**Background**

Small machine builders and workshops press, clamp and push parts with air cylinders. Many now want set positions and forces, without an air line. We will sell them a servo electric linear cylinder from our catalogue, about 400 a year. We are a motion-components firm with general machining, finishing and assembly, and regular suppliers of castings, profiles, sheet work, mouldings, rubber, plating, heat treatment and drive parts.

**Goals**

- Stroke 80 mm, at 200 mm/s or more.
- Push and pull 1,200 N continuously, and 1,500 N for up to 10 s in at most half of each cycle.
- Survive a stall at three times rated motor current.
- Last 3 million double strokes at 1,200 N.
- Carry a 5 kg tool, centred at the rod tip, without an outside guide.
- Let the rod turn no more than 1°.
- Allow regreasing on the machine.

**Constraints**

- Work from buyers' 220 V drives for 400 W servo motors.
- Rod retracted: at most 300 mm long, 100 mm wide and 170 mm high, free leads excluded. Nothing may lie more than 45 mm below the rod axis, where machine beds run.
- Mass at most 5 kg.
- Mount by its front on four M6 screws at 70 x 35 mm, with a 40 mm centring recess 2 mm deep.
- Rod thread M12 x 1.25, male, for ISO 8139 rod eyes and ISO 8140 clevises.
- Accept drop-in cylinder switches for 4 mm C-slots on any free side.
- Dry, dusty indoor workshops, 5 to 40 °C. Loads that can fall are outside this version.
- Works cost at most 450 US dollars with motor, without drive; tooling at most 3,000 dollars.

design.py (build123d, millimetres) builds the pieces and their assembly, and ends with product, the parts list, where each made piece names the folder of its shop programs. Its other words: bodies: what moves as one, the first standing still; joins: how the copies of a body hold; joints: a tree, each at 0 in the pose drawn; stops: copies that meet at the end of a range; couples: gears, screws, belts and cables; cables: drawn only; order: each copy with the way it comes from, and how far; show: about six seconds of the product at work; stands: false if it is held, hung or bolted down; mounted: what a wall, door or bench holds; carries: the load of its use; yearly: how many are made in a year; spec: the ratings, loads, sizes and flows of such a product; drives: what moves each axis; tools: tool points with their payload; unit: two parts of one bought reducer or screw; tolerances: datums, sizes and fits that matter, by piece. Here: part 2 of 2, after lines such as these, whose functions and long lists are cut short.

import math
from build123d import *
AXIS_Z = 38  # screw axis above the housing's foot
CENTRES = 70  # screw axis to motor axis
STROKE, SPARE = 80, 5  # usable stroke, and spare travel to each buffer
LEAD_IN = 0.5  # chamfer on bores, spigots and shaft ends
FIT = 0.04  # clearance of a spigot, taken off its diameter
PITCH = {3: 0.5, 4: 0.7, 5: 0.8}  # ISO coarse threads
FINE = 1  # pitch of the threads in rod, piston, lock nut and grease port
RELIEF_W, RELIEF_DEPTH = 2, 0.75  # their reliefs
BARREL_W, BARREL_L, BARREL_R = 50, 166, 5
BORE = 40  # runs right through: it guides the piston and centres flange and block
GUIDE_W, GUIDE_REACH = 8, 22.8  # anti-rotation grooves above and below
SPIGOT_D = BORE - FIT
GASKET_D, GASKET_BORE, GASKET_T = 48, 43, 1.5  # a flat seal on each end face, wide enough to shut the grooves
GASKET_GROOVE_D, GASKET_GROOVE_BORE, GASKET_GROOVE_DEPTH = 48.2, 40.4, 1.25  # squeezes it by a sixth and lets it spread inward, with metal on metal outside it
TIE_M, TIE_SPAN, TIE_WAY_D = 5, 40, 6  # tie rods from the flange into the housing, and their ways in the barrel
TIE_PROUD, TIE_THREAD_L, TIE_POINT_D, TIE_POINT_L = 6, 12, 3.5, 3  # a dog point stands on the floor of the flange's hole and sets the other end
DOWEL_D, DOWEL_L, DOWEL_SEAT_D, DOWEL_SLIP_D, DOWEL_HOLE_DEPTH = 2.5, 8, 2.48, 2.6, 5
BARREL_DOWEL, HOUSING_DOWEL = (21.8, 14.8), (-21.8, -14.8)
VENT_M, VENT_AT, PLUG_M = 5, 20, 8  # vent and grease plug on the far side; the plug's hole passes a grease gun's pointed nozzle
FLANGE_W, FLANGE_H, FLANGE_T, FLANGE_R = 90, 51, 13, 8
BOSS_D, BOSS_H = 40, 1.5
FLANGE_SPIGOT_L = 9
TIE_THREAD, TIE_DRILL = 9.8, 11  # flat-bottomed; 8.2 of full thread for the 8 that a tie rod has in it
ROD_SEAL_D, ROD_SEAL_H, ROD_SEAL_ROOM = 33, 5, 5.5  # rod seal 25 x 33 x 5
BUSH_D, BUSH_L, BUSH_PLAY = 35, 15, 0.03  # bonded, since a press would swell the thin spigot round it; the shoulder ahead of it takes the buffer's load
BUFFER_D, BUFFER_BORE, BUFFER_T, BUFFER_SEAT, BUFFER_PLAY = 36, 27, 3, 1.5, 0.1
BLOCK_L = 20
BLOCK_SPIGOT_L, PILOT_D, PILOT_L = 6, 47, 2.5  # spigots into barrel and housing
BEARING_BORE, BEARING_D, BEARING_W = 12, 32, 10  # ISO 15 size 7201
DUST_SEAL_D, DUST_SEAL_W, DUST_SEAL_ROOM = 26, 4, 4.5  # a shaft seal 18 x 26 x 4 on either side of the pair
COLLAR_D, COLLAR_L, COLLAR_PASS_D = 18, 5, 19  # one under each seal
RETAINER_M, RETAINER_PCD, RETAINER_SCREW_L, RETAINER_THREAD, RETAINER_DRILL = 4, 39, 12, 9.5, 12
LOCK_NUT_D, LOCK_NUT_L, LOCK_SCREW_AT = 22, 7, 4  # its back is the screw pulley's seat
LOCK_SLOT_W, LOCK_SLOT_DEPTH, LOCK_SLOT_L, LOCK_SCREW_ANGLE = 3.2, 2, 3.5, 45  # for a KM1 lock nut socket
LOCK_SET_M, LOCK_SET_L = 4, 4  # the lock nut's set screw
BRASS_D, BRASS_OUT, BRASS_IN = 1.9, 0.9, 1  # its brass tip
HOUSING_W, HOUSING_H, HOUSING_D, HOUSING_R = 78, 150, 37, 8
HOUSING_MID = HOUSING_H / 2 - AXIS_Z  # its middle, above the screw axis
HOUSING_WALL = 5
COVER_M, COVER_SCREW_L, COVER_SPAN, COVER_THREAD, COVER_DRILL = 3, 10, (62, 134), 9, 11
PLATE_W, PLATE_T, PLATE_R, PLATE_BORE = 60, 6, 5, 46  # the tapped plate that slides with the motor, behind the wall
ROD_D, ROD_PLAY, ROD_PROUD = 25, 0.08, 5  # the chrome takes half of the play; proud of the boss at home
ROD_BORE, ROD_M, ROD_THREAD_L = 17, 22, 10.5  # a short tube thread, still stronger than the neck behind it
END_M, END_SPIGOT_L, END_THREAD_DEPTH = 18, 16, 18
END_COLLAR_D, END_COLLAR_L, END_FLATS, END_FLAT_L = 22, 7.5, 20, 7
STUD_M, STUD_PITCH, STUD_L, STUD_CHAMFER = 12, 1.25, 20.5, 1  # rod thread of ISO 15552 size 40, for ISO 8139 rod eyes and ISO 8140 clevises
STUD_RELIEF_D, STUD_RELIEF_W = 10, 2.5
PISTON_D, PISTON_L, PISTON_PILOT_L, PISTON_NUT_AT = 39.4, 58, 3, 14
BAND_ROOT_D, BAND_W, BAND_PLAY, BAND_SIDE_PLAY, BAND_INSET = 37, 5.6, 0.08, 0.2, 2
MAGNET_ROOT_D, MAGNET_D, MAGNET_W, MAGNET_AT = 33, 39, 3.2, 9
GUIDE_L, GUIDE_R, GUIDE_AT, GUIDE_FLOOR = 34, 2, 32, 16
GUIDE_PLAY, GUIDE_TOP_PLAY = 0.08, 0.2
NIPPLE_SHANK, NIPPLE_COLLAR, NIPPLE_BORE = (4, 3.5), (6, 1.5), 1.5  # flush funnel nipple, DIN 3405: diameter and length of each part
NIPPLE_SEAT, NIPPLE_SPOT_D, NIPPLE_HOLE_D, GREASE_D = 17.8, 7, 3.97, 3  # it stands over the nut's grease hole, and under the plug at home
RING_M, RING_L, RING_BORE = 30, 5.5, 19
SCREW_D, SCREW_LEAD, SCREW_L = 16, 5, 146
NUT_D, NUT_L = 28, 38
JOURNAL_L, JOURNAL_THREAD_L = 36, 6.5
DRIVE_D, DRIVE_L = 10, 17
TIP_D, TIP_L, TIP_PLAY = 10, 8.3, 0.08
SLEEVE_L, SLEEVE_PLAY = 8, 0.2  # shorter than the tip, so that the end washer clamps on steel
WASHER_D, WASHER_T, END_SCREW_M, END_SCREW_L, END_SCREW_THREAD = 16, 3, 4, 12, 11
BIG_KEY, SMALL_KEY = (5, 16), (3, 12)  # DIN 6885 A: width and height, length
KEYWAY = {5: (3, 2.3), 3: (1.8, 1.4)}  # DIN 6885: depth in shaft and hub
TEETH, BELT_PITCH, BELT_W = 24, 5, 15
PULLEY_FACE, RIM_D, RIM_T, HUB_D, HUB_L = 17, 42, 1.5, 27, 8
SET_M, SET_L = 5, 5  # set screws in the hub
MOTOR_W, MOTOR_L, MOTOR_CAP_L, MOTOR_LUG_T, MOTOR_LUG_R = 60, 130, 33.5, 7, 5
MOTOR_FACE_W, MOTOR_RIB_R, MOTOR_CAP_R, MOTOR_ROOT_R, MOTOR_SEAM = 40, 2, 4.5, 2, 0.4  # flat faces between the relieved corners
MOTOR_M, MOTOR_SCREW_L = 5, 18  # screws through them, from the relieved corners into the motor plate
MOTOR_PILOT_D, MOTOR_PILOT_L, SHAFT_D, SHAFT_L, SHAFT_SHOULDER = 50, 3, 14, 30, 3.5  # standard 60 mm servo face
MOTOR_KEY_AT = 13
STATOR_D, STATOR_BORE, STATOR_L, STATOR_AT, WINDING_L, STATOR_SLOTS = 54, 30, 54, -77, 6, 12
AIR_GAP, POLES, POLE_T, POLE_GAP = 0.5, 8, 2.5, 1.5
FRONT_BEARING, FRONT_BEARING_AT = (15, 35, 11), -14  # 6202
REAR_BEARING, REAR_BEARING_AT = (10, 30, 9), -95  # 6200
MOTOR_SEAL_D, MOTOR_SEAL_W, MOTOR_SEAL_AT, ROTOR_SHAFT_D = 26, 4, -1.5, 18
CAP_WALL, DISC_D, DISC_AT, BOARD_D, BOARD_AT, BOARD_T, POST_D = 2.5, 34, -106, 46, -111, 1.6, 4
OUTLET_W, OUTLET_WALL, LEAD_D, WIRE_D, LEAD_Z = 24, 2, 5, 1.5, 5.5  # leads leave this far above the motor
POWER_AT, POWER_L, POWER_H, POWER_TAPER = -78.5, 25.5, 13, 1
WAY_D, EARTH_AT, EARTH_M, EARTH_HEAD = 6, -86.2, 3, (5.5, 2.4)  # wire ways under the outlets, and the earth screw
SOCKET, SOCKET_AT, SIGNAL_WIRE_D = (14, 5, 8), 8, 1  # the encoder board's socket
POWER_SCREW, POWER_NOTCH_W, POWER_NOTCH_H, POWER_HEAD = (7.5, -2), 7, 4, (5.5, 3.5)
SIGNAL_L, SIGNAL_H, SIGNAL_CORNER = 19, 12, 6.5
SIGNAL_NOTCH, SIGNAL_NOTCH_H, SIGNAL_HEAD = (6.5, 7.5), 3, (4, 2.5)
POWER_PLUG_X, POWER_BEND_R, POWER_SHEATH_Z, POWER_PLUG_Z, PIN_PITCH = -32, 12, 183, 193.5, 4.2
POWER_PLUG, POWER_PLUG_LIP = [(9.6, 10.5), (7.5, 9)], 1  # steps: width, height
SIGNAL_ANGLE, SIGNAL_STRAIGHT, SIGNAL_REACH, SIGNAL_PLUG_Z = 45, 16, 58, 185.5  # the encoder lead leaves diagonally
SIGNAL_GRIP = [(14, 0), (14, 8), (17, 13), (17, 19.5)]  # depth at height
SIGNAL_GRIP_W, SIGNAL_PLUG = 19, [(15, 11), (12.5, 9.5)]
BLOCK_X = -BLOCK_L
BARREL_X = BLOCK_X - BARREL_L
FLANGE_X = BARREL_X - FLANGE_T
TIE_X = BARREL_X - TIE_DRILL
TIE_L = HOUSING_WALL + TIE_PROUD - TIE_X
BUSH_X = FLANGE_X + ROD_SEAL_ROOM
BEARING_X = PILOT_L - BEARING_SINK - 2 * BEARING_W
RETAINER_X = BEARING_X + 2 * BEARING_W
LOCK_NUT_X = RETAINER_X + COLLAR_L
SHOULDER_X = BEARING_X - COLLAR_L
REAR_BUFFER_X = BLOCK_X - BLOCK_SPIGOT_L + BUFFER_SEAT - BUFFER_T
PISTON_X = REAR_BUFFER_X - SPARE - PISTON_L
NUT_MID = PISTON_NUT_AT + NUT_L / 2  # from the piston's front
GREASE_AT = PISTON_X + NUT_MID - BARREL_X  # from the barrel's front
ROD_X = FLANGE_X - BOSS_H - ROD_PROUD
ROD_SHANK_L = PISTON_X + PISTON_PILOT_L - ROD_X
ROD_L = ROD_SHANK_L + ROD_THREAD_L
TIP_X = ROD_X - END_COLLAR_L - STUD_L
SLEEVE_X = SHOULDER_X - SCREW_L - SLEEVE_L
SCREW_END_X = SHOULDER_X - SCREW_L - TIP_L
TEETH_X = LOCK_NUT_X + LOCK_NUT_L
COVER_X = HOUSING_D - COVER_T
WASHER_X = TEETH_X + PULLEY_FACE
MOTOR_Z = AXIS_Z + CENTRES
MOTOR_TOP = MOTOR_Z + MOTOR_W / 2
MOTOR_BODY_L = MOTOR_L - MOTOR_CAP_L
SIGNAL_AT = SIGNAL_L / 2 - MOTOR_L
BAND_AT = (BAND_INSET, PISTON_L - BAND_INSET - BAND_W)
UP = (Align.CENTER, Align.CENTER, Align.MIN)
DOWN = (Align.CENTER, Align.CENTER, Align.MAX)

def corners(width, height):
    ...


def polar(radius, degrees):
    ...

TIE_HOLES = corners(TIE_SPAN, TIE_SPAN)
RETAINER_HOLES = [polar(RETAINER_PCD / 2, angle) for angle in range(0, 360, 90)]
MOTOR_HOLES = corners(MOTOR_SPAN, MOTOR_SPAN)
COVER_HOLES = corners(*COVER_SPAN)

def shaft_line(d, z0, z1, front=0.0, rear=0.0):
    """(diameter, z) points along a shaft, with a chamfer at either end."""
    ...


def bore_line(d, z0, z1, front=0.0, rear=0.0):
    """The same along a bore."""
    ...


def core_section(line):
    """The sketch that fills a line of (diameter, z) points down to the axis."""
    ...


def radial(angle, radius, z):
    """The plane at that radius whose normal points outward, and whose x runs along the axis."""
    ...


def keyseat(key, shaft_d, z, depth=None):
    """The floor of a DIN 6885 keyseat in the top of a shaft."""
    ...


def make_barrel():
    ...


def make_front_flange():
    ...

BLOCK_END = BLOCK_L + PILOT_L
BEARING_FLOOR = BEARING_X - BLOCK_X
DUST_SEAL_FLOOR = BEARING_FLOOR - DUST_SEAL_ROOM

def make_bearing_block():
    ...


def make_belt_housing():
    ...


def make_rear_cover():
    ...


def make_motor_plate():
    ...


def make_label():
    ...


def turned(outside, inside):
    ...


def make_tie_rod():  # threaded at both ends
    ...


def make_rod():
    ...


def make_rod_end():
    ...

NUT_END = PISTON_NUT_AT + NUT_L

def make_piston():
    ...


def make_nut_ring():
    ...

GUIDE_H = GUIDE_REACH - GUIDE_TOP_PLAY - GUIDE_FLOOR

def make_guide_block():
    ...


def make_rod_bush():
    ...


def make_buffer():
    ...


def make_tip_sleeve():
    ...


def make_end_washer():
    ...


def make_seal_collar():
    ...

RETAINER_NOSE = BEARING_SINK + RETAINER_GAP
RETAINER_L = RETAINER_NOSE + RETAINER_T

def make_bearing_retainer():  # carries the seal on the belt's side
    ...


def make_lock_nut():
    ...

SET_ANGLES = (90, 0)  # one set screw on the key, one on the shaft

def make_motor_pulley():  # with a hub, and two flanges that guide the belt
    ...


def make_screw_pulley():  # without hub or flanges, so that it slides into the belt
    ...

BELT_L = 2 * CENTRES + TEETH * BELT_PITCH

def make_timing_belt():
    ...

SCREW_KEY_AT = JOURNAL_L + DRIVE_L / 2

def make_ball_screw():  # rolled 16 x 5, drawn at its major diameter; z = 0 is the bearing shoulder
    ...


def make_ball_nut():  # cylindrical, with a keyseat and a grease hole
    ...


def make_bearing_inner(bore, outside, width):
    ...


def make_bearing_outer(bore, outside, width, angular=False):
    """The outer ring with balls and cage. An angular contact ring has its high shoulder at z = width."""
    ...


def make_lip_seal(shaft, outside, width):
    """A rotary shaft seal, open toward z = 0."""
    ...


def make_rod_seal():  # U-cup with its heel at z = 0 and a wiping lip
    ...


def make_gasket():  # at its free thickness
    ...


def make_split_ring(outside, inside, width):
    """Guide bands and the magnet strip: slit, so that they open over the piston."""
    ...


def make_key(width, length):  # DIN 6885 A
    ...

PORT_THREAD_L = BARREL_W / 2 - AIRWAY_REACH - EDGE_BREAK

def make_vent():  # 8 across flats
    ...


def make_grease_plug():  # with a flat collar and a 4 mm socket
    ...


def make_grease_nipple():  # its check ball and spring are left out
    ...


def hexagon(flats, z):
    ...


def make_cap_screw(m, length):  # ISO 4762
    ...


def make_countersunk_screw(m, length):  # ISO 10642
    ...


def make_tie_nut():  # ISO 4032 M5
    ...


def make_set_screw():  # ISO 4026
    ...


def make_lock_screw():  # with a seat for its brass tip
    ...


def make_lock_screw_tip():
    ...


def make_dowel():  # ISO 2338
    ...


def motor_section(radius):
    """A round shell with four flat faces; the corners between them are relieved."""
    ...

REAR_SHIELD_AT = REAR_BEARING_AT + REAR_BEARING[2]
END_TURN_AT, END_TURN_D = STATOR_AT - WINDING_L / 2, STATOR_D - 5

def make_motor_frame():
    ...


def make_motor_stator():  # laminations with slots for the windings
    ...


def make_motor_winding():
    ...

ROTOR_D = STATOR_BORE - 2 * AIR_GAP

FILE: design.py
def make_motor_rotor():  # shaft, core and magnets
    with BuildPart() as rotor:
        revolve(core_section([*shaft_line(REAR_BEARING[0], DISC_AT - 1, REAR_SHIELD_AT), *shaft_line(ROTOR_SHAFT_D - 4, REAR_SHIELD_AT, STATOR_AT),
                              *shaft_line(ROTOR_D - 2 * POLE_T, STATOR_AT, STATOR_AT + STATOR_L), *shaft_line(ROTOR_SHAFT_D, STATOR_AT + STATOR_L, FRONT_BEARING_AT),
                              *shaft_line(FRONT_BEARING[0], FRONT_BEARING_AT, SHAFT_SHOULDER), *shaft_line(SHAFT_D - FIT / 2, SHAFT_SHOULDER, SHAFT_L, rear=LEAD_IN)]), Axis.Z)
        with BuildSketch(Plane.XY.offset(STATOR_AT)):
            Circle(ROTOR_D / 2)
            with PolarLocations(ROTOR_D / 2, POLES):
                Rectangle(2 * POLE_T - 1, POLE_GAP, mode=Mode.SUBTRACT)
        extrude(amount=STATOR_L)
        extrude(keyseat(BIG_KEY, SHAFT_D, MOTOR_KEY_AT), amount=BIG_KEY[0], mode=Mode.SUBTRACT)
    return rotor.part


def make_encoder_disc():
    with BuildPart() as disc:
        revolve(turned(shaft_line(DISC_D, 0, 1) + shaft_line(REAR_BEARING[0] + 6, 1, 7), bore_line(REAR_BEARING[0], 0, 7)), Axis.Z)
    return disc.part


def make_encoder_board():  # on three posts, with its reading head, interface chip and lead socket
    with BuildPart() as board:
        Cylinder(BOARD_D / 2, BOARD_T, align=UP)
        with PolarLocations((BOARD_D - POST_D) / 2 - 0.5, 3, start_angle=30):
            Cylinder(POST_D / 2, -MOTOR_BODY_L - BOARD_AT, align=UP)
        with Locations((0, DISC_D / 2 - 4, 0)):
            Box(8, 6, DISC_AT - BOARD_AT - 0.5, align=UP)
        with Locations((0, -6, 0)):
            Box(10, 10, 1.5, align=DOWN)
        with Locations((0, SOCKET_AT, 0)):
            Box(*SOCKET, align=DOWN)
    return board.part


def make_encoder_cap():
    with BuildPart() as cap:
        extrude(motor_section(MOTOR_CAP_R), amount=MOTOR_CAP_L)
        chamfer(cap.edges().filter_by(Plane.XY), MOTOR_SEAM)
        with Locations((0, 0, CAP_WALL)):
            Cylinder(MOTOR_W / 2 - CAP_WALL, MOTOR_CAP_L, align=UP, mode=Mode.SUBTRACT)
        with Locations(radial(90, 0, SIGNAL_L / 2)):  # way of the encoder's wires
            Cylinder(WAY_D / 2, MOTOR_W, align=UP, mode=Mode.SUBTRACT)
    return cap.part


def screw_head(d, height):
    with BuildPart() as head:
        Cylinder(d / 2, height, align=UP)
        fillet(head.edges().sort_by(Axis.Z)[-1], LEAD_IN)
        extrude(hexagon(0.45 * d, height), amount=-height / 2, mode=Mode.SUBTRACT)
    return head.part


def make_earth_screw():
    with BuildPart() as screw:
        add(screw_head(*EARTH_HEAD))
        Cylinder(EARTH_M / 2, EARTH_M, align=DOWN)
    return screw.part


def make_power_outlet():
    """Stands on the motor with z up and x along the rod, like the plugs."""
    across, along = POWER_SCREW
    with BuildPart() as outlet:
        with BuildSketch():
            RectangleRounded(POWER_L, OUTLET_W, LEAD_IN)
        with BuildSketch(Plane.XY.offset(POWER_H)):
            RectangleRounded(POWER_L - 2 * POWER_TAPER, OUTLET_W - 2 * POWER_TAPER, LEAD_IN)
        loft()
        with BuildSketch(Plane.XY.offset(POWER_H)):  # recesses of the two screws
            with Locations((along, across + POWER_NOTCH_W / 2), (along, -across - POWER_NOTCH_W / 2)):
                SlotCenterToCenter(POWER_NOTCH_W, POWER_NOTCH_W, rotation=90)
        extrude(amount=-POWER_NOTCH_H, mode=Mode.SUBTRACT)
        with Locations((along, across, POWER_H - POWER_NOTCH_H), (along, -across, POWER_H - POWER_NOTCH_H)):
            add(screw_head(*POWER_HEAD))
        Box(POWER_L - 2 * OUTLET_WALL, 2 * LEAD_D, POWER_H - POWER_NOTCH_H - 0.5, align=UP, mode=Mode.SUBTRACT)
        with Locations(Plane.YZ * Pos(0, LEAD_Z)):
            Cylinder(LEAD_D / 2, POWER_L, align=UP, mode=Mode.SUBTRACT)
    return outlet.part


SIGNAL_EXIT = ((SIGNAL_L - SIGNAL_CORNER) / 2, (OUTLET_W - SIGNAL_CORNER) / 2)  # middle of the bevelled corner


def make_encoder_outlet():
    notch_l, notch_w = SIGNAL_NOTCH
    screws = [(side * (SIGNAL_L - notch_l) / 2, -side * (OUTLET_W - notch_w) / 2) for side in (1, -1)]
    with BuildPart() as outlet:
        with BuildSketch() as plan:
            Rectangle(SIGNAL_L, OUTLET_W)
            chamfer(plan.vertices().sort_by(Axis((0, 0, 0), (1, 1, 0)))[-1], SIGNAL_CORNER)
        extrude(amount=SIGNAL_H)
        with BuildSketch(Plane.XY.offset(SIGNAL_H)):  # recesses of the two screws
            with Locations(*[(x + math.copysign(notch_l / 2, x), y + math.copysign(notch_w / 2, y)) for x, y in screws]):
                RectangleRounded(2 * notch_l, 2 * notch_w, SIGNAL_HEAD[0] / 2)
        extrude(amount=-SIGNAL_NOTCH_H, mode=Mode.SUBTRACT)
        with Locations(*[(x, y, SIGNAL_H - SIGNAL_NOTCH_H) for x, y in screws]):
            add(screw_head(*SIGNAL_HEAD))
        Cylinder(SIGNAL_L / 2 - OUTLET_WALL, SIGNAL_H - SIGNAL_NOTCH_H - 0.5, align=UP, mode=Mode.SUBTRACT)
        with Locations(Plane((*SIGNAL_EXIT, LEAD_Z), z_dir=(*polar(1, SIGNAL_ANGLE), 0))):
            Cylinder(LEAD_D / 2, SIGNAL_L, mode=Mode.SUBTRACT)
    return outlet.part


WIRE_ENTRY = 3  # wires end this far inside a plug


def make_power_plug():  # four ways on a 4.2 mm grid
    with BuildPart() as plug:
        z = 0
        for width, height in POWER_PLUG:
            with Locations((0, 0, z)):
                Box(width, width, height, align=UP)
            z += height
        with Locations((-POWER_PLUG[0][0] / 2, 0, 0)):
            Box(2 * POWER_PLUG_LIP, POWER_PLUG[0][0], POWER_PLUG_LIP, align=UP)
        with Locations(*corners(PIN_PITCH, PIN_PITCH)):
            Cylinder(WIRE_D / 2 + 0.5, WIRE_ENTRY, align=UP, mode=Mode.SUBTRACT)
    return plug.part


def make_encoder_plug():  # nine ways, with a cable clamp
    with BuildPart() as plug:
        with BuildSketch(Plane.XZ):
            Polygon(*[(depth / 2, z) for depth, z in SIGNAL_GRIP], *[(-depth / 2, z) for depth, z in SIGNAL_GRIP[::-1]], align=None)
        extrude(amount=SIGNAL_GRIP_W / 2, both=True)
        z = SIGNAL_GRIP[-1][1]
        for width, height in SIGNAL_PLUG:
            with Locations((0, 0, z)):
                Box(width, width, height, align=UP)
            z += height
        Cylinder(LEAD_D / 2, WIRE_ENTRY, align=UP, mode=Mode.SUBTRACT)
    return plug.part


# ---------------------------------------------------------------- assembly
def at(x, place=(0, 0), height=AXIS_Z):
    """A piece's own z along the rod, at station x and at a place across the screw axis."""
    return Location(Plane.YZ.offset(x)) * Pos(place[0], place[1] + height)


def at_motor(x, place=(0, 0)):
    return at(x, place, MOTOR_Z)


def facing_front(x, place=(0, 0)):
    return at(x, place) * Rot(0, 180, 0)


def signal_point(out, z):
    """A point of the encoder lead, so far out from its outlet."""
    x, y = polar(out, SIGNAL_ANGLE)
    return [SIGNAL_AT + SIGNAL_EXIT[0] + x, SIGNAL_EXIT[1] + y, z]


if __name__ == "__main__":
    bearing = (BEARING_BORE, BEARING_D, BEARING_W)
    inner_ring, outer_ring = make_bearing_inner(*bearing), make_bearing_outer(*bearing, angular=True)
    buffer, gasket, dowel, end_washer = make_buffer(), make_gasket(), make_dowel(), make_end_washer()
    seal_collar, dust_seal = make_seal_collar(), make_lip_seal(COLLAR_D, DUST_SEAL_D, DUST_SEAL_W)
    guide_block, big_key, set_screw = make_guide_block(), make_key(*BIG_KEY), make_set_screw()
    guide_band = make_split_ring(BORE - BAND_PLAY, BAND_ROOT_D, BAND_W - BAND_SIDE_PLAY)
    tie_rod, tie_nut = make_tie_rod(), make_tie_nut()
    motor_screw, retainer_screw = make_cap_screw(MOTOR_M, MOTOR_SCREW_L), make_cap_screw(RETAINER_M, RETAINER_SCREW_L)
    end_screw, cover_screw = make_countersunk_screw(END_SCREW_M, END_SCREW_L), make_countersunk_screw(COVER_M, COVER_SCREW_L)
    lock_screw_seat = at(LOCK_NUT_X) * Location(radial(LOCK_SCREW_ANGLE, BEARING_BORE / 2, LOCK_SCREW_AT))
    motor_key_floor = SHAFT_D / 2 - KEYWAY[BIG_KEY[0]][0]

    assembly = Compound(children=[
        at(BLOCK_X) * make_bearing_block(),  # Bearing block-1
        at(BARREL_X) * make_barrel(),  # Barrel-1
        at(FLANGE_X) * make_front_flange(),  # Front flange-1
        at(0) * make_belt_housing(),  # Belt housing-1
        at(COVER_X, (0, HOUSING_MID)) * make_rear_cover(),  # Rear cover-1
        Pos(HOUSING_D / 2, 0, HOUSING_H) * make_label(),  # Label-1
        *[at(TIE_X, place) * tie_rod for place in TIE_HOLES],  # Tie rod
        *[at(HOUSING_WALL, place) * tie_nut for place in TIE_HOLES],  # Tie nut
        *[at(HOUSING_D, (y, z + HOUSING_MID)) * cover_screw for y, z in COVER_HOLES],  # Cover screw
        *[at(x - DOWEL_L / 2, place) * dowel for x, place in ((BARREL_X, BARREL_DOWEL), (BLOCK_X, BARREL_DOWEL), (0, HOUSING_DOWEL))],  # Dowel
        *[place * gasket for place in (at(BARREL_X - GASKET_GROOVE_DEPTH), facing_front(BLOCK_X + GASKET_GROOVE_DEPTH))],  # Barrel gasket
        *[place * buffer for place in (at(BUSH_X + BUSH_L), facing_front(REAR_BUFFER_X + BUFFER_T))],  # Buffer
        at(BUSH_X) * make_rod_bush(),  # Rod bush-1
        at(FLANGE_X) * make_rod_seal(),  # Rod seal-1
        at(BARREL_X) * Location(radial(0, BARREL_W / 2, VENT_AT)) * make_vent(),  # Vent-1
        at(BARREL_X) * Location(radial(0, BARREL_W / 2, GREASE_AT)) * make_grease_plug(),  # Grease plug-1
        *[at(x) * dust_seal for x in (BLOCK_X + DUST_SEAL_FLOOR, RETAINER_X + DUST_SEAL_ROOM - DUST_SEAL_W)],  # Dust seal
        *[place * outer_ring for place in (at(BEARING_X), facing_front(RETAINER_X))],  # Bearing outer ring
        *[place * inner_ring for place in (at(BEARING_X), facing_front(RETAINER_X))],  # Bearing inner ring
        at(RETAINER_X) * make_bearing_retainer(),  # Bearing retainer-1
        *[at(RETAINER_X + RETAINER_L, place) * retainer_screw for place in RETAINER_HOLES],  # Retainer screw

        at(SHOULDER_X) * make_ball_screw(),  # Ball screw-1
        *[at(x) * seal_collar for x in (SHOULDER_X, RETAINER_X)],  # Seal collar
        at(LOCK_NUT_X) * make_lock_nut(),  # Lock nut-1
        lock_screw_seat * make_lock_screw(),  # Lock screw-1
        lock_screw_seat * make_lock_screw_tip(),  # Lock screw tip-1
        at(SLEEVE_X) * make_tip_sleeve(),  # Tip sleeve-1
        *[place * end_washer for place in (facing_front(SCREW_END_X), at(WASHER_X))],  # End washer
        *[place * end_screw for place in (facing_front(SCREW_END_X - WASHER_T), at(WASHER_X + WASHER_T))],  # End screw
        at(SHOULDER_X) * Location(radial(90, DRIVE_D / 2 - KEYWAY[SMALL_KEY[0]][0], SCREW_KEY_AT)) * make_key(*SMALL_KEY),  # Screw key-1
        at(TEETH_X) * make_screw_pulley(),  # Screw pulley-1
        at(TEETH_X + (PULLEY_FACE - BELT_W) / 2) * make_timing_belt(),  # Timing belt-1

        at(PISTON_X) * make_piston(),  # Piston-1
        at(PISTON_X + PISTON_NUT_AT) * make_ball_nut(),  # Ball nut-1
        at(PISTON_X) * Location(radial(90, GUIDE_FLOOR - BIG_KEY[0], NUT_MID)) * big_key,  # Nut key-1
        at(PISTON_X + NUT_END) * make_nut_ring(),  # Nut ring-1
        at(PISTON_X) * Location(radial(0, NIPPLE_SEAT, NUT_MID)) * make_grease_nipple(),  # Grease nipple-1
        *[at(PISTON_X) * Location(radial(angle, GUIDE_FLOOR, GUIDE_AT)) * guide_block for angle in (90, 270)],  # Guide block
        *[at(PISTON_X + z + BAND_SIDE_PLAY / 2) * guide_band for z in BAND_AT],  # Guide band
        at(PISTON_X + MAGNET_AT + BAND_SIDE_PLAY / 2) * make_split_ring(MAGNET_D, MAGNET_ROOT_D, MAGNET_W - BAND_SIDE_PLAY),  # Magnet ring-1
        at(ROD_X) * make_rod(),  # Rod-1
        at(ROD_X) * make_rod_end(),  # Rod end-1

        at_motor(0) * make_motor_frame(),  # Motor frame-1
        at_motor(STATOR_AT) * make_motor_stator(),  # Motor stator-1
        at_motor(STATOR_AT) * make_motor_winding(),  # Motor winding-1
        at_motor(0) * make_motor_rotor(),  # Motor rotor-1
        at_motor(FRONT_BEARING_AT) * make_bearing_outer(*FRONT_BEARING),  # Motor front bearing outer ring-1
        at_motor(FRONT_BEARING_AT) * make_bearing_inner(*FRONT_BEARING),  # Motor front bearing inner ring-1
        at_motor(REAR_BEARING_AT) * make_bearing_outer(*REAR_BEARING),  # Motor rear bearing outer ring-1
        at_motor(REAR_BEARING_AT) * make_bearing_inner(*REAR_BEARING),  # Motor rear bearing inner ring-1
        at_motor(MOTOR_SEAL_AT) * make_lip_seal(FRONT_BEARING[0], MOTOR_SEAL_D, MOTOR_SEAL_W),  # Motor shaft seal-1
        at_motor(DISC_AT) * make_encoder_disc(),  # Encoder disc-1
        at_motor(BOARD_AT) * make_encoder_board(),  # Encoder board-1
        at_motor(-MOTOR_L) * make_encoder_cap(),  # Encoder cap-1
        Pos(EARTH_AT, 0, MOTOR_TOP) * make_earth_screw(),  # Earth screw-1
        Pos(POWER_AT, 0, MOTOR_TOP) * make_power_outlet(),  # Power outlet-1
        Pos(SIGNAL_AT, 0, MOTOR_TOP) * make_encoder_outlet(),  # Encoder outlet-1
        Pos(POWER_PLUG_X, 0, POWER_PLUG_Z) * make_power_plug(),  # Power plug-1
        Location(signal_point(SIGNAL_REACH, SIGNAL_PLUG_Z), (0, 0, SIGNAL_ANGLE)) * make_encoder_plug(),  # Encoder plug-1
        at_motor(0) * Location(radial(90, motor_key_floor, MOTOR_KEY_AT)) * big_key,  # Motor key-1
        at_motor(SHAFT_SHOULDER) * make_motor_pulley(),  # Motor pulley-1
        *[at_motor(SHAFT_SHOULDER) * Location(radial(angle, seat + SET_L, HUB_L / 2)) * set_screw for angle, seat in zip(SET_ANGLES, (motor_key_floor + BIG_KEY[0], (SHAFT_D - FIT / 2) / 2))],  # Pulley set screw
        at_motor(HOUSING_WALL) * make_motor_plate(),  # Motor plate-1
        *[facing_front(-MOTOR_LUG_T, (y, z + CENTRES)) * motor_screw for y, z in MOTOR_HOLES],  # Motor screw
    ])


# ---------------------------------------------------------------- product
def thread(male, d, pitch, z0, z1, place=(0, 0)):
    return {"male": male, "d": d, "pitch": pitch, "from": [*place, z0], "to": [*place, z1]}


def made(folder, material, finish, **more):
    return {"folder": folder, "material": material, "finish": finish, **more}


def bought(name, material, finish, grams, **more):
    return {"bought": name, "material": material, "finish": finish, "grams": grams, **more}


def copies(name, count):
    return [f"{name}-{n + 1}" for n in range(count)]


def put(names, way=None, travel=None, **more):
    return {"put": [names] if isinstance(names, str) else names, **({"from": way, "travel": travel} if way else {}), **more}


def on_d(d, z, angle=0):
    return [*polar(d / 2, angle), z]


def fit(d, z, size, angle=0, **more):
    return {"at": on_d(d, z, angle), "size": size, **more}


def face(point, plus_minus):
    return {"at": point, "place": plus_minus}


def dowel_seat(place, z):
    return {"at": [*place, z], "d": DOWEL_SEAT_D, "size": "H7", "position": 0.05}


def drawing(datums, *features):
    return {"general": "ISO 2768-mK", "datums": datums, "features": list(features)}


def on_frame(*points):
    return [["frame", list(point), list(way)] for point, way in points]


ALUMINIUM, STEEL, FREE_STEEL, ACETAL = "aluminium 6061-T6", "steel C45", "free-cutting steel 11SMnPb30", "acetal (POM)"
BLACK, MOTOR_BLACK = "#2a2a2c anodised aluminium", "#38383a paint"
MOTOR = "AC servo motor 60 mm frame, 400 W, 220 V, 2.7 A, 1.27 N m, 3000 rpm, with 17-bit absolute encoder, leads and plugs, shaft for 240 N radial load"
BALL_SCREW = "ball screw and nut 16 x 5, C7, thread 146 long, cylindrical nut 28 x 38, ends machined, 7.6 kN"
BEARING = "angular contact ball bearing 7201 B, 12 x 32 x 10, universally matched"
PULLEY = f"timing pulley HTD 5M, {TEETH} teeth, {BELT_W} mm belt"
LOCK_SCREW = "set screw with brass tip M4 x 4, socket 2"
FRONT, REAR, ABOVE, BELOW, FAR = [-1, 0, 0], [1, 0, 0], [0, 0, 1], [0, 0, -1], [0, 1, 0]
MOTOR_TORQUE, MOTOR_PEAK, MOTOR_RPM, EFFICIENCY = 1.27, 3.81, 3000, 0.85
THRUST_PER_NM = 2 * math.pi * EFFICIENCY * 1000 / SCREW_LEAD
RATED_THRUST, PEAK_THRUST = round(MOTOR_TORQUE * THRUST_PER_NM), round(MOTOR_PEAK * THRUST_PER_NM)  # N: 1357 without pause; 4070 in a stall, which all pieces must bear
WORKING_LOAD = 1500  # N, a short-time rating for pressing: 1.4 N m for 10 s and half of a cycle at most, which keeps the motor's rms torque under its rating

MOTOR_PARTS = {  # 1.7 kg in all
    "Motor frame": bought(MOTOR, "aluminium", MOTOR_BLACK, 400),
    "Motor stator": bought(MOTOR, "electrical steel", "grey steel", 470),
    "Motor winding": bought(MOTOR, "copper", "copper", 230),
    "Motor rotor": bought(MOTOR, "steel", "bright steel", 350),
    "Motor front bearing outer ring": bought(MOTOR, "bearing steel", "bright steel", 32),
    "Motor front bearing inner ring": bought(MOTOR, "bearing steel", "bright steel", 13),
    "Motor rear bearing outer ring": bought(MOTOR, "bearing steel", "bright steel", 23),
    "Motor rear bearing inner ring": bought(MOTOR, "bearing steel", "bright steel", 8),
    "Motor shaft seal": bought(MOTOR, "rubber NBR", "black rubber", 3),
    "Encoder disc": bought(MOTOR, "aluminium", "aluminium", 5),
    "Encoder board": bought(MOTOR, "FR4", "green plastic", 14),
    "Encoder cap": bought(MOTOR, "aluminium", MOTOR_BLACK, 110),
    "Earth screw": bought(MOTOR, "steel", "zinc steel", 0.6),
    "Power outlet": bought(MOTOR, "zinc", MOTOR_BLACK, 16),
    "Encoder outlet": bought(MOTOR, "zinc", MOTOR_BLACK, 12),
    "Power plug": bought(MOTOR, "PA6", "#38383a plastic", 4),
    "Encoder plug": bought(MOTOR, "PA6", "#38383a plastic", 10),
}
MOTOR_TURNING = ["Motor rotor-1", "Motor front bearing inner ring-1", "Motor rear bearing inner ring-1", "Encoder disc-1"]
LEAD_HEIGHT = MOTOR_TOP + LEAD_Z
SHEATH_END_X = POWER_AT + POWER_L / 4
DIAGONAL = (*polar(1, SIGNAL_ANGLE), 0)

product = {
    "name": "Folded servo electric linear cylinder, 400 W, 80 mm stroke",
    "yearly": 400,
    "pieces": {
        "Barrel": made("barrel", "aluminium 6063-T6", "#e4e4e6 anodised aluminium"),
        "Front flange": made("front_flange", ALUMINIUM, BLACK),
        "Bearing block": made("bearing_block", ALUMINIUM, BLACK),
        "Belt housing": made("belt_housing", ALUMINIUM, BLACK),
        "Rear cover": made("rear_cover", "aluminium 5052-H32", BLACK),
        "Label": made("label", "aluminium 5052-H32", BLACK),
        "Motor plate": made("motor_plate", "mild steel S235", "blackened steel", threads=[thread(False, MOTOR_M, PITCH[MOTOR_M], 0, PLATE_T, place) for place in MOTOR_HOLES]),
        "Tie rod": made("tie_rod", STEEL, "blackened steel", threads=[thread(True, TIE_M, PITCH[TIE_M], z, z + TIE_THREAD_L) for z in (TIE_POINT_L, TIE_L - TIE_THREAD_L)]),
        "Rod": made("rod", STEEL, "chrome", threads=[thread(False, END_M, FINE, 0, END_THREAD_DEPTH), thread(True, ROD_M, FINE, ROD_SHANK_L + RELIEF_W, ROD_L)]),
        "Rod end": made("rod_end", STEEL, "blackened steel", threads=[thread(True, END_M, FINE, RELIEF_W, END_SPIGOT_L), thread(True, STUD_M, STUD_PITCH, -END_COLLAR_L - STUD_L, -END_COLLAR_L - STUD_RELIEF_W)]),
        "Piston": made("piston", ALUMINIUM, "aluminium", threads=[thread(False, ROD_M, FINE, PISTON_PILOT_L, PISTON_NUT_AT), thread(False, RING_M, FINE, NUT_END, PISTON_L)]),
        "Nut ring": made("nut_ring", FREE_STEEL, "blackened steel", threads=[thread(True, RING_M, FINE, 0, RING_L)]),
        "Guide block": made("guide_block", ACETAL, "white plastic"),
        "Rod bush": made("rod_bush", "phosphor bronze", "bronze"),
        "Buffer": made("buffer", "TPU", "#d9a441 plastic"),
        "Tip sleeve": made("tip_sleeve", ACETAL, "white plastic"),
        "End washer": made("end_washer", FREE_STEEL, "blackened steel"),
        "Seal collar": made("seal_collar", STEEL, "bright steel"),
        "Bearing retainer": made("bearing_retainer", FREE_STEEL, "blackened steel"),
        "Lock nut": made("lock_nut", STEEL, "blackened steel"),
        "Motor pulley": bought(f"{PULLEY}, two flanges, hub, bore {SHAFT_D}, keyway", "aluminium 6061", "aluminium", 55, threads=[
            {"male": False, "d": SET_M, "pitch": PITCH[SET_M], "from": [*polar(SHAFT_D / 2, angle), HUB_L / 2], "to": [*polar(HUB_D / 2, angle), HUB_L / 2]} for angle in SET_ANGLES]),
        "Screw pulley": bought(f"{PULLEY}, without flanges or hub, bore {DRIVE_D}, keyway", "aluminium 6061", "aluminium", 39),
        **MOTOR_PARTS,
        "Ball screw": bought(BALL_SCREW, "bearing steel", "bright steel", 250, threads=[
            thread(True, BEARING_BORE, FINE, JOURNAL_L - JOURNAL_THREAD_L, JOURNAL_L),
            thread(False, END_SCREW_M, PITCH[END_SCREW_M], JOURNAL_L + DRIVE_L - END_SCREW_THREAD, JOURNAL_L + DRIVE_L),
            thread(False, END_SCREW_M, PITCH[END_SCREW_M], -SCREW_L - TIP_L, END_SCREW_THREAD - SCREW_L - TIP_L)]),
        "Ball nut": bought(BALL_SCREW, "bearing steel", "grey steel", 115),
        "Bearing outer ring": bought(BEARING, "bearing steel", "bright steel", 26),
        "Bearing inner ring": bought(BEARING, "bearing steel", "bright steel", 10),
        "Timing belt": bought(f"timing belt HTD 5M, {BELT_W} wide, endless, {BELT_L} long, glass-fibre cords, for 220 N in a span", "rubber", "black rubber", 14, flexible=True),  # drawn untensioned, the motor mid-way in its slots
        "Guide band": bought("guide ring 40 x 37 x 5.4, slit, bronze-filled PTFE", "PTFE", "brown plastic", 3, flexible=True),
        "Magnet ring": bought("cylinder magnet ring 39 x 33 x 3, slit, rubber-bonded ferrite", "rubber", "dark grey rubber", 4),
        "Rod seal": bought("rod seal and wiper 25 x 33 x 5, polyurethane", "polyurethane rubber", "black rubber", 2),
        "Dust seal": bought("rotary shaft seal 18 x 26 x 4, NBR", "rubber NBR", "black rubber", 2),
        "Barrel gasket": bought(f"flat rubber gasket {GASKET_BORE} x {GASKET_D} x {GASKET_T}, NBR 70", "rubber NBR", "black rubber", 0.8),
        "Vent": bought("sintered bronze breather M5", "sintered bronze", "bronze", 2, threads=[thread(True, VENT_M, PITCH[VENT_M], -PORT_THREAD_L, 0)]),
        "Grease plug": bought("flat blanking plug M8x1, brass, hexagon socket 4", "brass", "brass", 3, threads=[thread(True, PLUG_M, FINE, -PORT_THREAD_L, 0)]),
        "Grease nipple": bought("flush funnel grease nipple DIN 3405, drive-in shank 4", "steel", "zinc steel", 0.5),
        "Nut key": bought("parallel key DIN6885 A 5 x 5 x 16, steel C45", STEEL, "bright steel", 2.9),
        "Motor key": bought("parallel key DIN6885 A 5 x 5 x 16, steel C45", STEEL, "bright steel", 2.9),
        "Screw key": bought("parallel key DIN6885 A 3 x 3 x 12, steel C45", STEEL, "bright steel", 0.8),
        "Lock screw": bought(LOCK_SCREW, "steel, 45H", "black steel", 0.18, threads=[thread(True, LOCK_SET_M, PITCH[LOCK_SET_M], BRASS_OUT, LOCK_SET_L)]),
        "Lock screw tip": bought(LOCK_SCREW, "brass", "brass", 0.05),
        "Pulley set screw": {"bought": f"ISO4026 M{SET_M}x{SET_L}", "finish": "black steel"},
        "Tie nut": {"bought": f"ISO4032 M{TIE_M}"},
        "Motor screw": {"bought": f"ISO4762 M{MOTOR_M}x{MOTOR_SCREW_L}", "finish": "black steel"},
        "Retainer screw": {"bought": f"ISO4762 M{RETAINER_M}x{RETAINER_SCREW_L}", "finish": "black steel"},
        "End screw": {"bought": f"ISO10642 M{END_SCREW_M}x{END_SCREW_L}", "finish": "black steel"},
        "Cover screw": {"bought": f"ISO10642 M{COVER_M}x{COVER_SCREW_L}", "finish": "black steel"},
        "Dowel": {"bought": f"ISO2338 {DOWEL_D}x{DOWEL_L}"},
    },
    "bodies": {
        "frame": ["Bearing block-1"],
        # a ball bearing's balls and cage stand with its outer ring, and the ball screw's balls with its nut
        "rod": ["Rod-1", "Rod end-1", "Piston-1", "Ball nut-1", "Nut key-1", "Nut ring-1", "Grease nipple-1", "Magnet ring-1", *copies("Guide block", 2), *copies("Guide band", 2)],
        # the tip sleeve floats between screw and rod; here it turns with the screw
        "screw": ["Ball screw-1", "Lock nut-1", "Lock screw-1", "Lock screw tip-1", "Tip sleeve-1", "Screw key-1", "Screw pulley-1",
                  *copies("Bearing inner ring", 2), *copies("Seal collar", 2), *copies("End washer", 2), *copies("End screw", 2)],
        "rotor": [*MOTOR_TURNING, "Motor key-1", "Motor pulley-1", *copies("Pulley set screw", 2)],
    },

    # Tightening, in N m: rod and rod end 40; nut ring 30; lock nut 12; tie nuts 3.5, crosswise with the rod run out; motor screws 4; retainer and end screws 2.
    # A user's jam nut is tightened against the rod end's flats.
    # Belt tension: a force gauge pulls the motor away from the screw with 240 N while its screws are tightened; each span then has 120 N and rings at 340 Hz.
    # Grease, lithium NLGI 2: ball nut, bearings, bush, bore and guide grooves at assembly; in service the nut, through its nipple with the rod at home.
    "joins": [
        ["Rod bush-1", "Front flange-1", "glue"], ["Buffer-1", "Front flange-1", "snap"], ["Buffer-2", "Bearing block-1", "snap"],
        ["Dowel-1", "Front flange-1", "press"], ["Dowel-2", "Bearing block-1", "press"], ["Dowel-3", "Bearing block-1", "press"],
        ["Dust seal-1", "Bearing block-1", "press"], ["Dust seal-2", "Bearing retainer-1", "press"], ["Grease nipple-1", "Piston-1", "press"],
        ["Label-1", "Belt housing-1", "glue"],
    ],
    "joints": [
        {"name": "stroke", "type": "slide", "on": "frame", "moves": "rod", "at": [FLANGE_X, 0, AXIS_Z], "axis": FRONT, "range": [-SPARE, STROKE + SPARE]},
        {"name": "screw", "type": "hinge", "on": "frame", "moves": "screw", "at": [BEARING_X + BEARING_W, 0, AXIS_Z], "axis": REAR},
        {"name": "motor shaft", "type": "hinge", "on": "frame", "moves": "rotor", "at": [0, 0, MOTOR_Z], "axis": REAR},
    ],
    "stops": [{"joint": "stroke", "at": -SPARE, "between": ["Piston-1", "Buffer-2"]}, {"joint": "stroke", "at": STROKE + SPARE, "between": ["Piston-1", "Buffer-1"]}],
    "couples": [
        {"follows": "screw", "drive": "stroke", "ratio": 360 / SCREW_LEAD, "between": ["Ball screw-1", "Ball nut-1"], "unit": True},
        {"follows": "motor shaft", "drive": "screw", "between": ["Motor pulley-1", "Screw pulley-1"], "belt": "Timing belt-1"},
    ],
    "drives": [{"joint": "stroke", "by": ["Motor stator-1", "Motor rotor-1"], "rated": RATED_THRUST, "peak": PEAK_THRUST,
                "speed": MOTOR_RPM * SCREW_LEAD / 60, "brake": False}],
    "tools": [{"on": "Rod end-1", "at": [TIP_X, 0, AXIS_Z], "payload_kg": 5}],
    "carries": [{"on": ["Rod end-1"], "newtons": WORKING_LOAD, "way": REAR}],
    # Rails, both from the servo drive in its cabinet, which takes 220 V AC:
    #   motor: three phases, 220 V, 2.7 A rated and 8.1 A peak, by the power lead (4 x 0.75 mm2: U, V, W, earth) and its 9 A plug;
    #   encoder: 5 V DC, 0.15 A, by the encoder lead (5 V, 0 V, battery pair, serial pair, shield) and its nine-way plug.
    # The mains fuse, the motor's overload trip and the encoder's battery belong to the drive and its cables, and are left out with them.
    # There is no brake and no fan: a load that can fall needs the braked motor.
    # The emergency stop acts on the drive's safe-torque-off input, and slot switches, where a user fits them, on its 24 V home and overtravel inputs.
    "cables": [
        {"d": LEAD_D, "finish": "black rubber", "through": on_frame(
            ((SHEATH_END_X, 0, LEAD_HEIGHT), REAR), ((POWER_PLUG_X - POWER_BEND_R, 0, LEAD_HEIGHT), REAR),
            ((POWER_PLUG_X, 0, LEAD_HEIGHT + POWER_BEND_R), ABOVE), ((POWER_PLUG_X, 0, POWER_SHEATH_Z), ABOVE))},
        *[{"d": WIRE_D, "finish": "black rubber", "through": on_frame(
            ((POWER_PLUG_X + x * 0.4, y * 0.4, POWER_SHEATH_Z - 1), ABOVE), ((POWER_PLUG_X + x, y, POWER_PLUG_Z), ABOVE), ((POWER_PLUG_X + x, y, POWER_PLUG_Z + WIRE_ENTRY), ABOVE))}
          for x, y in corners(PIN_PITCH, PIN_PITCH)],
        # under the power outlet: U, V and W to the winding, and the earth wire to its screw
        *[{"d": WIRE_D, "finish": colour, "through": on_frame(
            ((SHEATH_END_X, side * WIRE_D, LEAD_HEIGHT - WIRE_D / 2), FRONT), ((END_TURN_AT, side * WIRE_D, MOTOR_TOP - 1), BELOW), ((END_TURN_AT, side * WIRE_D, MOTOR_Z + END_TURN_D / 2), BELOW))}
          for side, colour in ((-1, "red plastic"), (0, "white plastic"), (1, "black plastic"))],
        {"d": WIRE_D, "finish": "green and yellow plastic", "through": on_frame(
            ((SHEATH_END_X, 0, LEAD_HEIGHT + WIRE_D / 2), FRONT), ((END_TURN_AT + WAY_D / 2, 0, LEAD_HEIGHT + WIRE_D / 2), FRONT), ((EARTH_AT + 1, 0, MOTOR_TOP + EARTH_HEAD[1]), [-1, 0, -1]))},
        {"d": LEAD_D, "finish": "black rubber", "through": on_frame(
            (signal_point(-SIGNAL_CORNER, LEAD_HEIGHT), DIAGONAL), (signal_point(SIGNAL_STRAIGHT, LEAD_HEIGHT), DIAGONAL),
            (signal_point(SIGNAL_REACH, SIGNAL_PLUG_Z), ABOVE), (signal_point(SIGNAL_REACH, SIGNAL_PLUG_Z + WIRE_ENTRY), ABOVE))},
        # under the encoder outlet: its six wires as a ribbon to the board's socket
        {"d": SIGNAL_WIRE_D, "finish": "grey plastic", "through": on_frame(
            ((BOARD_AT - SOCKET[2] / 2, 0, MOTOR_Z + SOCKET_AT + SOCKET[1] / 2), ABOVE), ((SIGNAL_AT - 1, 1, MOTOR_TOP - WAY_D), ABOVE), ((SIGNAL_AT - 1, 1, MOTOR_TOP + 1), ABOVE),
            (signal_point(-SIGNAL_CORNER, LEAD_HEIGHT), DIAGONAL))},
    ],
    "order": [
        put("Bearing block-1"),
        put("Dust seal-1", REAR, 40),
        put(["Bearing outer ring-1", "Bearing inner ring-1"], REAR, 30),
        put(["Bearing outer ring-2", "Bearing inner ring-2"], REAR, 20),
        {"group": "retainer", "steps": [
            put("Bearing retainer-1"),
            put("Dust seal-2", FRONT, 10)]},
        put("@retainer", REAR, 10),
        put(copies("Retainer screw", 4), REAR, 20),
        put("Dowel-3", REAR, 20),
        put(["Dowel-2", "Buffer-2"], FRONT, 20),
        put("Barrel gasket-2", FRONT, 15),
        {"group": "spindle", "steps": [
            put(["Ball screw-1", "Ball nut-1"]),
            put("Piston-1", FRONT, 155),
            put("Nut key-1", ABOVE, 15),
            put("Nut ring-1", REAR, 75),
            put("Grease nipple-1", FAR, 10),
            put("Magnet ring-1", FRONT, 115),
            put("Guide band-1", FRONT, 105),
            put("Guide band-2", REAR, 80),
            put("Tip sleeve-1", FRONT, 15),
            put("End washer-1", FRONT, 10),
            put("End screw-1", FRONT, 20),
            put("Seal collar-1", REAR, 60)]},
        put("@spindle", FRONT, 70),
        put("Seal collar-2", REAR, 35),
        put("Lock nut-1", REAR, 35),  # against a spanner on the ball screw's flats
        put(["Lock screw-1", "Lock screw tip-1"], [0, *polar(1, LOCK_SCREW_ANGLE)], 35),
        put("Screw key-1", ABOVE, 30),
        put("Rod-1", FRONT, 110),  # by its flats, against a fork in the piston's empty pockets
        put("Rod end-1", FRONT, 25),  # against the rod's flats
        put("Guide block-1", ABOVE, 15),
        put("Guide block-2", BELOW, 15),
        put("Barrel-1", FRONT, 220),
        {"group": "head", "steps": [
            put("Front flange-1"),
            put("Rod seal-1", REAR, 30),
            put("Rod bush-1", REAR, 25),
            put(["Buffer-1", "Dowel-1"], REAR, 20),
            put("Barrel gasket-1", REAR, 15)]},
        put("@head", FRONT, 65),
        put("Belt housing-1", REAR, 35),
        put(copies("Tie rod", 4), REAR, 240),  # one by one, run in by their slots until their points stand on the floors
        put(copies("Tie nut", 4), REAR, 40),
        put("Motor plate-1", REAR, 35),
        {"group": "motor", "steps": [
            put([f"{name}-1" for name in MOTOR_PARTS]),
            put("Motor key-1", ABOVE, 30),
            put("Motor pulley-1", REAR, 30),
            put("Pulley set screw-1", ABOVE, 25),
            put("Pulley set screw-2", FAR, 25)]},
        put("@motor", FRONT, 40),
        put(copies("Motor screw", 4), FRONT, 145),  # snug at first; tightened once the belt is on and tensioned
        put("Timing belt-1", REAR, 30),
        put("Screw pulley-1", REAR, 30),
        put("End washer-2", REAR, 15),
        put("End screw-2", REAR, 25),  # the piston on its rear buffer holds the ball screw
        put("Rear cover-1", REAR, 10),
        put(copies("Cover screw", 4), REAR, 20),
        put(["Vent-1", "Grease plug-1"], FAR, 10),
        put("Label-1", ABOVE, 10),
    ],
    "show": [{"move": {"stroke": 0.8 * STROKE}, "seconds": 1.2}, {"move": {"stroke": STROKE}, "seconds": 1.4, "steady": True}, {"move": {"stroke": 0}, "seconds": 1.4},
             {"move": {"stroke": STROKE}, "seconds": 1}, {"move": {"stroke": 0}, "seconds": 1}],
    "stands": False,
    "mounted": ["Front flange-1"],
    "tolerances": {
        "Barrel": drawing([[BARREL_W / 2 - 1, 0, BARREL_L], on_d(BORE, BARREL_L / 2, 45)],
                          fit(BORE, BARREL_L / 2, "H8", 45, ra=0.8), face([BARREL_W / 2 - 1, 0, 0], 0.1),
                          *[face([x, y, BARREL_L / 2], 0.02) for x, y in corners(GUIDE_W, BORE / 2 + GUIDE_REACH)]),
        "Bearing block": drawing([[BARREL_W / 2 - 0.5, 0, 0], on_d(SPIGOT_D, -BLOCK_SPIGOT_L / 2)],
                                 fit(SPIGOT_D, -BLOCK_SPIGOT_L / 2, "h7"), fit(PILOT_D - FIT, BLOCK_L + PILOT_L / 2, "h7", position=0.03),
                                 fit(BEARING_D, BEARING_FLOOR + BEARING_W, "H7", position=0.03, ra=0.8), fit(DUST_SEAL_D, DUST_SEAL_FLOOR + DUST_SEAL_W / 2, "H8"),
                                 face(on_d(BEARING_D - 2, BEARING_FLOOR), 0.05), face(on_d(RETAINER_PCD, BLOCK_END, 45), 0.05), face([BARREL_W / 2 - 1.2, 0, BLOCK_L], 0.05),
                                 face(on_d(GASKET_BORE, GASKET_GROOVE_DEPTH), 0.05),
                                 dowel_seat(BARREL_DOWEL, DOWEL_HOLE_DEPTH / 2), dowel_seat(HOUSING_DOWEL, BLOCK_L - DOWEL_HOLE_DEPTH / 2)),
        "Front flange": drawing([[BARREL_W / 2 + 2, 0, FLANGE_T], on_d(SPIGOT_D, FLANGE_T + FLANGE_SPIGOT_L / 2)],
                                fit(SPIGOT_D, FLANGE_T + FLANGE_SPIGOT_L / 2, "h7"), fit(BOSS_D, -BOSS_H / 2, "h8", position=0.05), fit(BUSH_D, ROD_SEAL_ROOM + BUSH_L / 2, "H7", position=0.03, ra=0.8),
                                fit(ROD_SEAL_D, ROD_SEAL_ROOM / 2, "H9", ra=1.6), dowel_seat(BARREL_DOWEL, FLANGE_T - DOWEL_HOLE_DEPTH / 2),
                                face(on_d(GASKET_BORE, FLANGE_T - GASKET_GROOVE_DEPTH), 0.05),
                                *[face([*place, FLANGE_T - TIE_DRILL], 0.1) for place in TIE_HOLES]),
        "Tie rod": drawing([[0, 0, 0], on_d(TIE_M, TIE_L / 2)], face(on_d(TIE_M / 2, TIE_L, 90), 0.2)),
        "Belt housing": drawing([[BARREL_W / 2 + 5, 0, 0], on_d(PILOT_D, HOUSING_WALL / 2)],
                                fit(PILOT_D, HOUSING_WALL / 2, "H7"), face([BARREL_W / 2 + 2, 0, HOUSING_WALL], 0.05)),
        "Bearing retainer": drawing([on_d(BEARING_D - 3, 0), on_d(BEARING_D - 2 * FIT, RETAINER_NOSE / 2)],
                                    fit(BEARING_D - 2 * FIT, RETAINER_NOSE / 2, "h8"), fit(DUST_SEAL_D, DUST_SEAL_ROOM / 2, "H8", position=0.05),
                                    face(on_d(RETAINER_PCD, RETAINER_NOSE, 45), 0.05)),
        "Seal collar": drawing([on_d((COLLAR_D + BEARING_BORE) / 2, 0), on_d(BEARING_BORE, COLLAR_L / 2)],
                               fit(BEARING_BORE, COLLAR_L / 2, "H7"), fit(COLLAR_D, COLLAR_L / 2, "h8", position=0.03, ra=0.4), face(on_d((COLLAR_D + BEARING_BORE) / 2, COLLAR_L), 0.01)),
        "Piston": drawing([on_d((NUT_D + ROD_M) / 2, PISTON_NUT_AT, 180), on_d(NUT_D, NUT_MID, 180)],
                          fit(NUT_D, NUT_MID, "H7", 180), fit(ROD_D, PISTON_PILOT_L / 2, "H7", position=0.03),
                          *[fit(BAND_ROOT_D, z + BAND_W / 2, "h8", position=0.03) for z in BAND_AT],
                          *[face([x, y, GUIDE_AT], 0.02) for x, y in corners(GUIDE_W, PISTON_D / 2 + GUIDE_FLOOR)],
                          {"at": [NIPPLE_SEAT - NIPPLE_SHANK[1] / 2, 0, NUT_MID], "d": NIPPLE_HOLE_D, "size": "H7"}),
        "Guide block": drawing([[0, 0, 0], [0, -(GUIDE_W - GUIDE_PLAY) / 2, GUIDE_H / 2]], face([0, (GUIDE_W - GUIDE_PLAY) / 2, GUIDE_H / 2], 0.02)),
        "Rod bush": drawing([on_d((BUSH_D + ROD_D) / 2, 0), on_d(BUSH_D - BUSH_PLAY, BUSH_L / 2)],
                            fit(BUSH_D - BUSH_PLAY, BUSH_L / 2, "h7"), fit(ROD_D, BUSH_L / 4, "H7", position=0.02, ra=0.8)),
        "Rod": drawing([on_d((ROD_D + ROD_M) / 2, ROD_SHANK_L), on_d(ROD_D - ROD_PLAY, ROD_SHANK_L / 2)],
                       fit(ROD_D - ROD_PLAY, ROD_SHANK_L / 2, "h7", ra=0.2), fit(ROD_BORE, ROD_L / 2, "H8")),
        "Tip sleeve": drawing([on_d((ROD_BORE + TIP_D) / 2, 0), on_d(TIP_D, SLEEVE_L / 2)], fit(TIP_D, SLEEVE_L / 2, "H9"), fit(ROD_BORE - SLEEVE_PLAY, SLEEVE_L / 2, "h9")),
    },
    "spec": {
        "grams": 4200,
        "volts": 220, "watts": 400,
        "mates": [["Rod end-1", f"M{STUD_M}x{STUD_PITCH}"]],
        "loads": [{"on": "Rod end-1", "newtons": newtons, "way": way, "at": [TIP_X, 0, AXIS_Z]} for newtons in (WORKING_LOAD, PEAK_THRUST) for way in (REAR, FRONT)],
    },
}
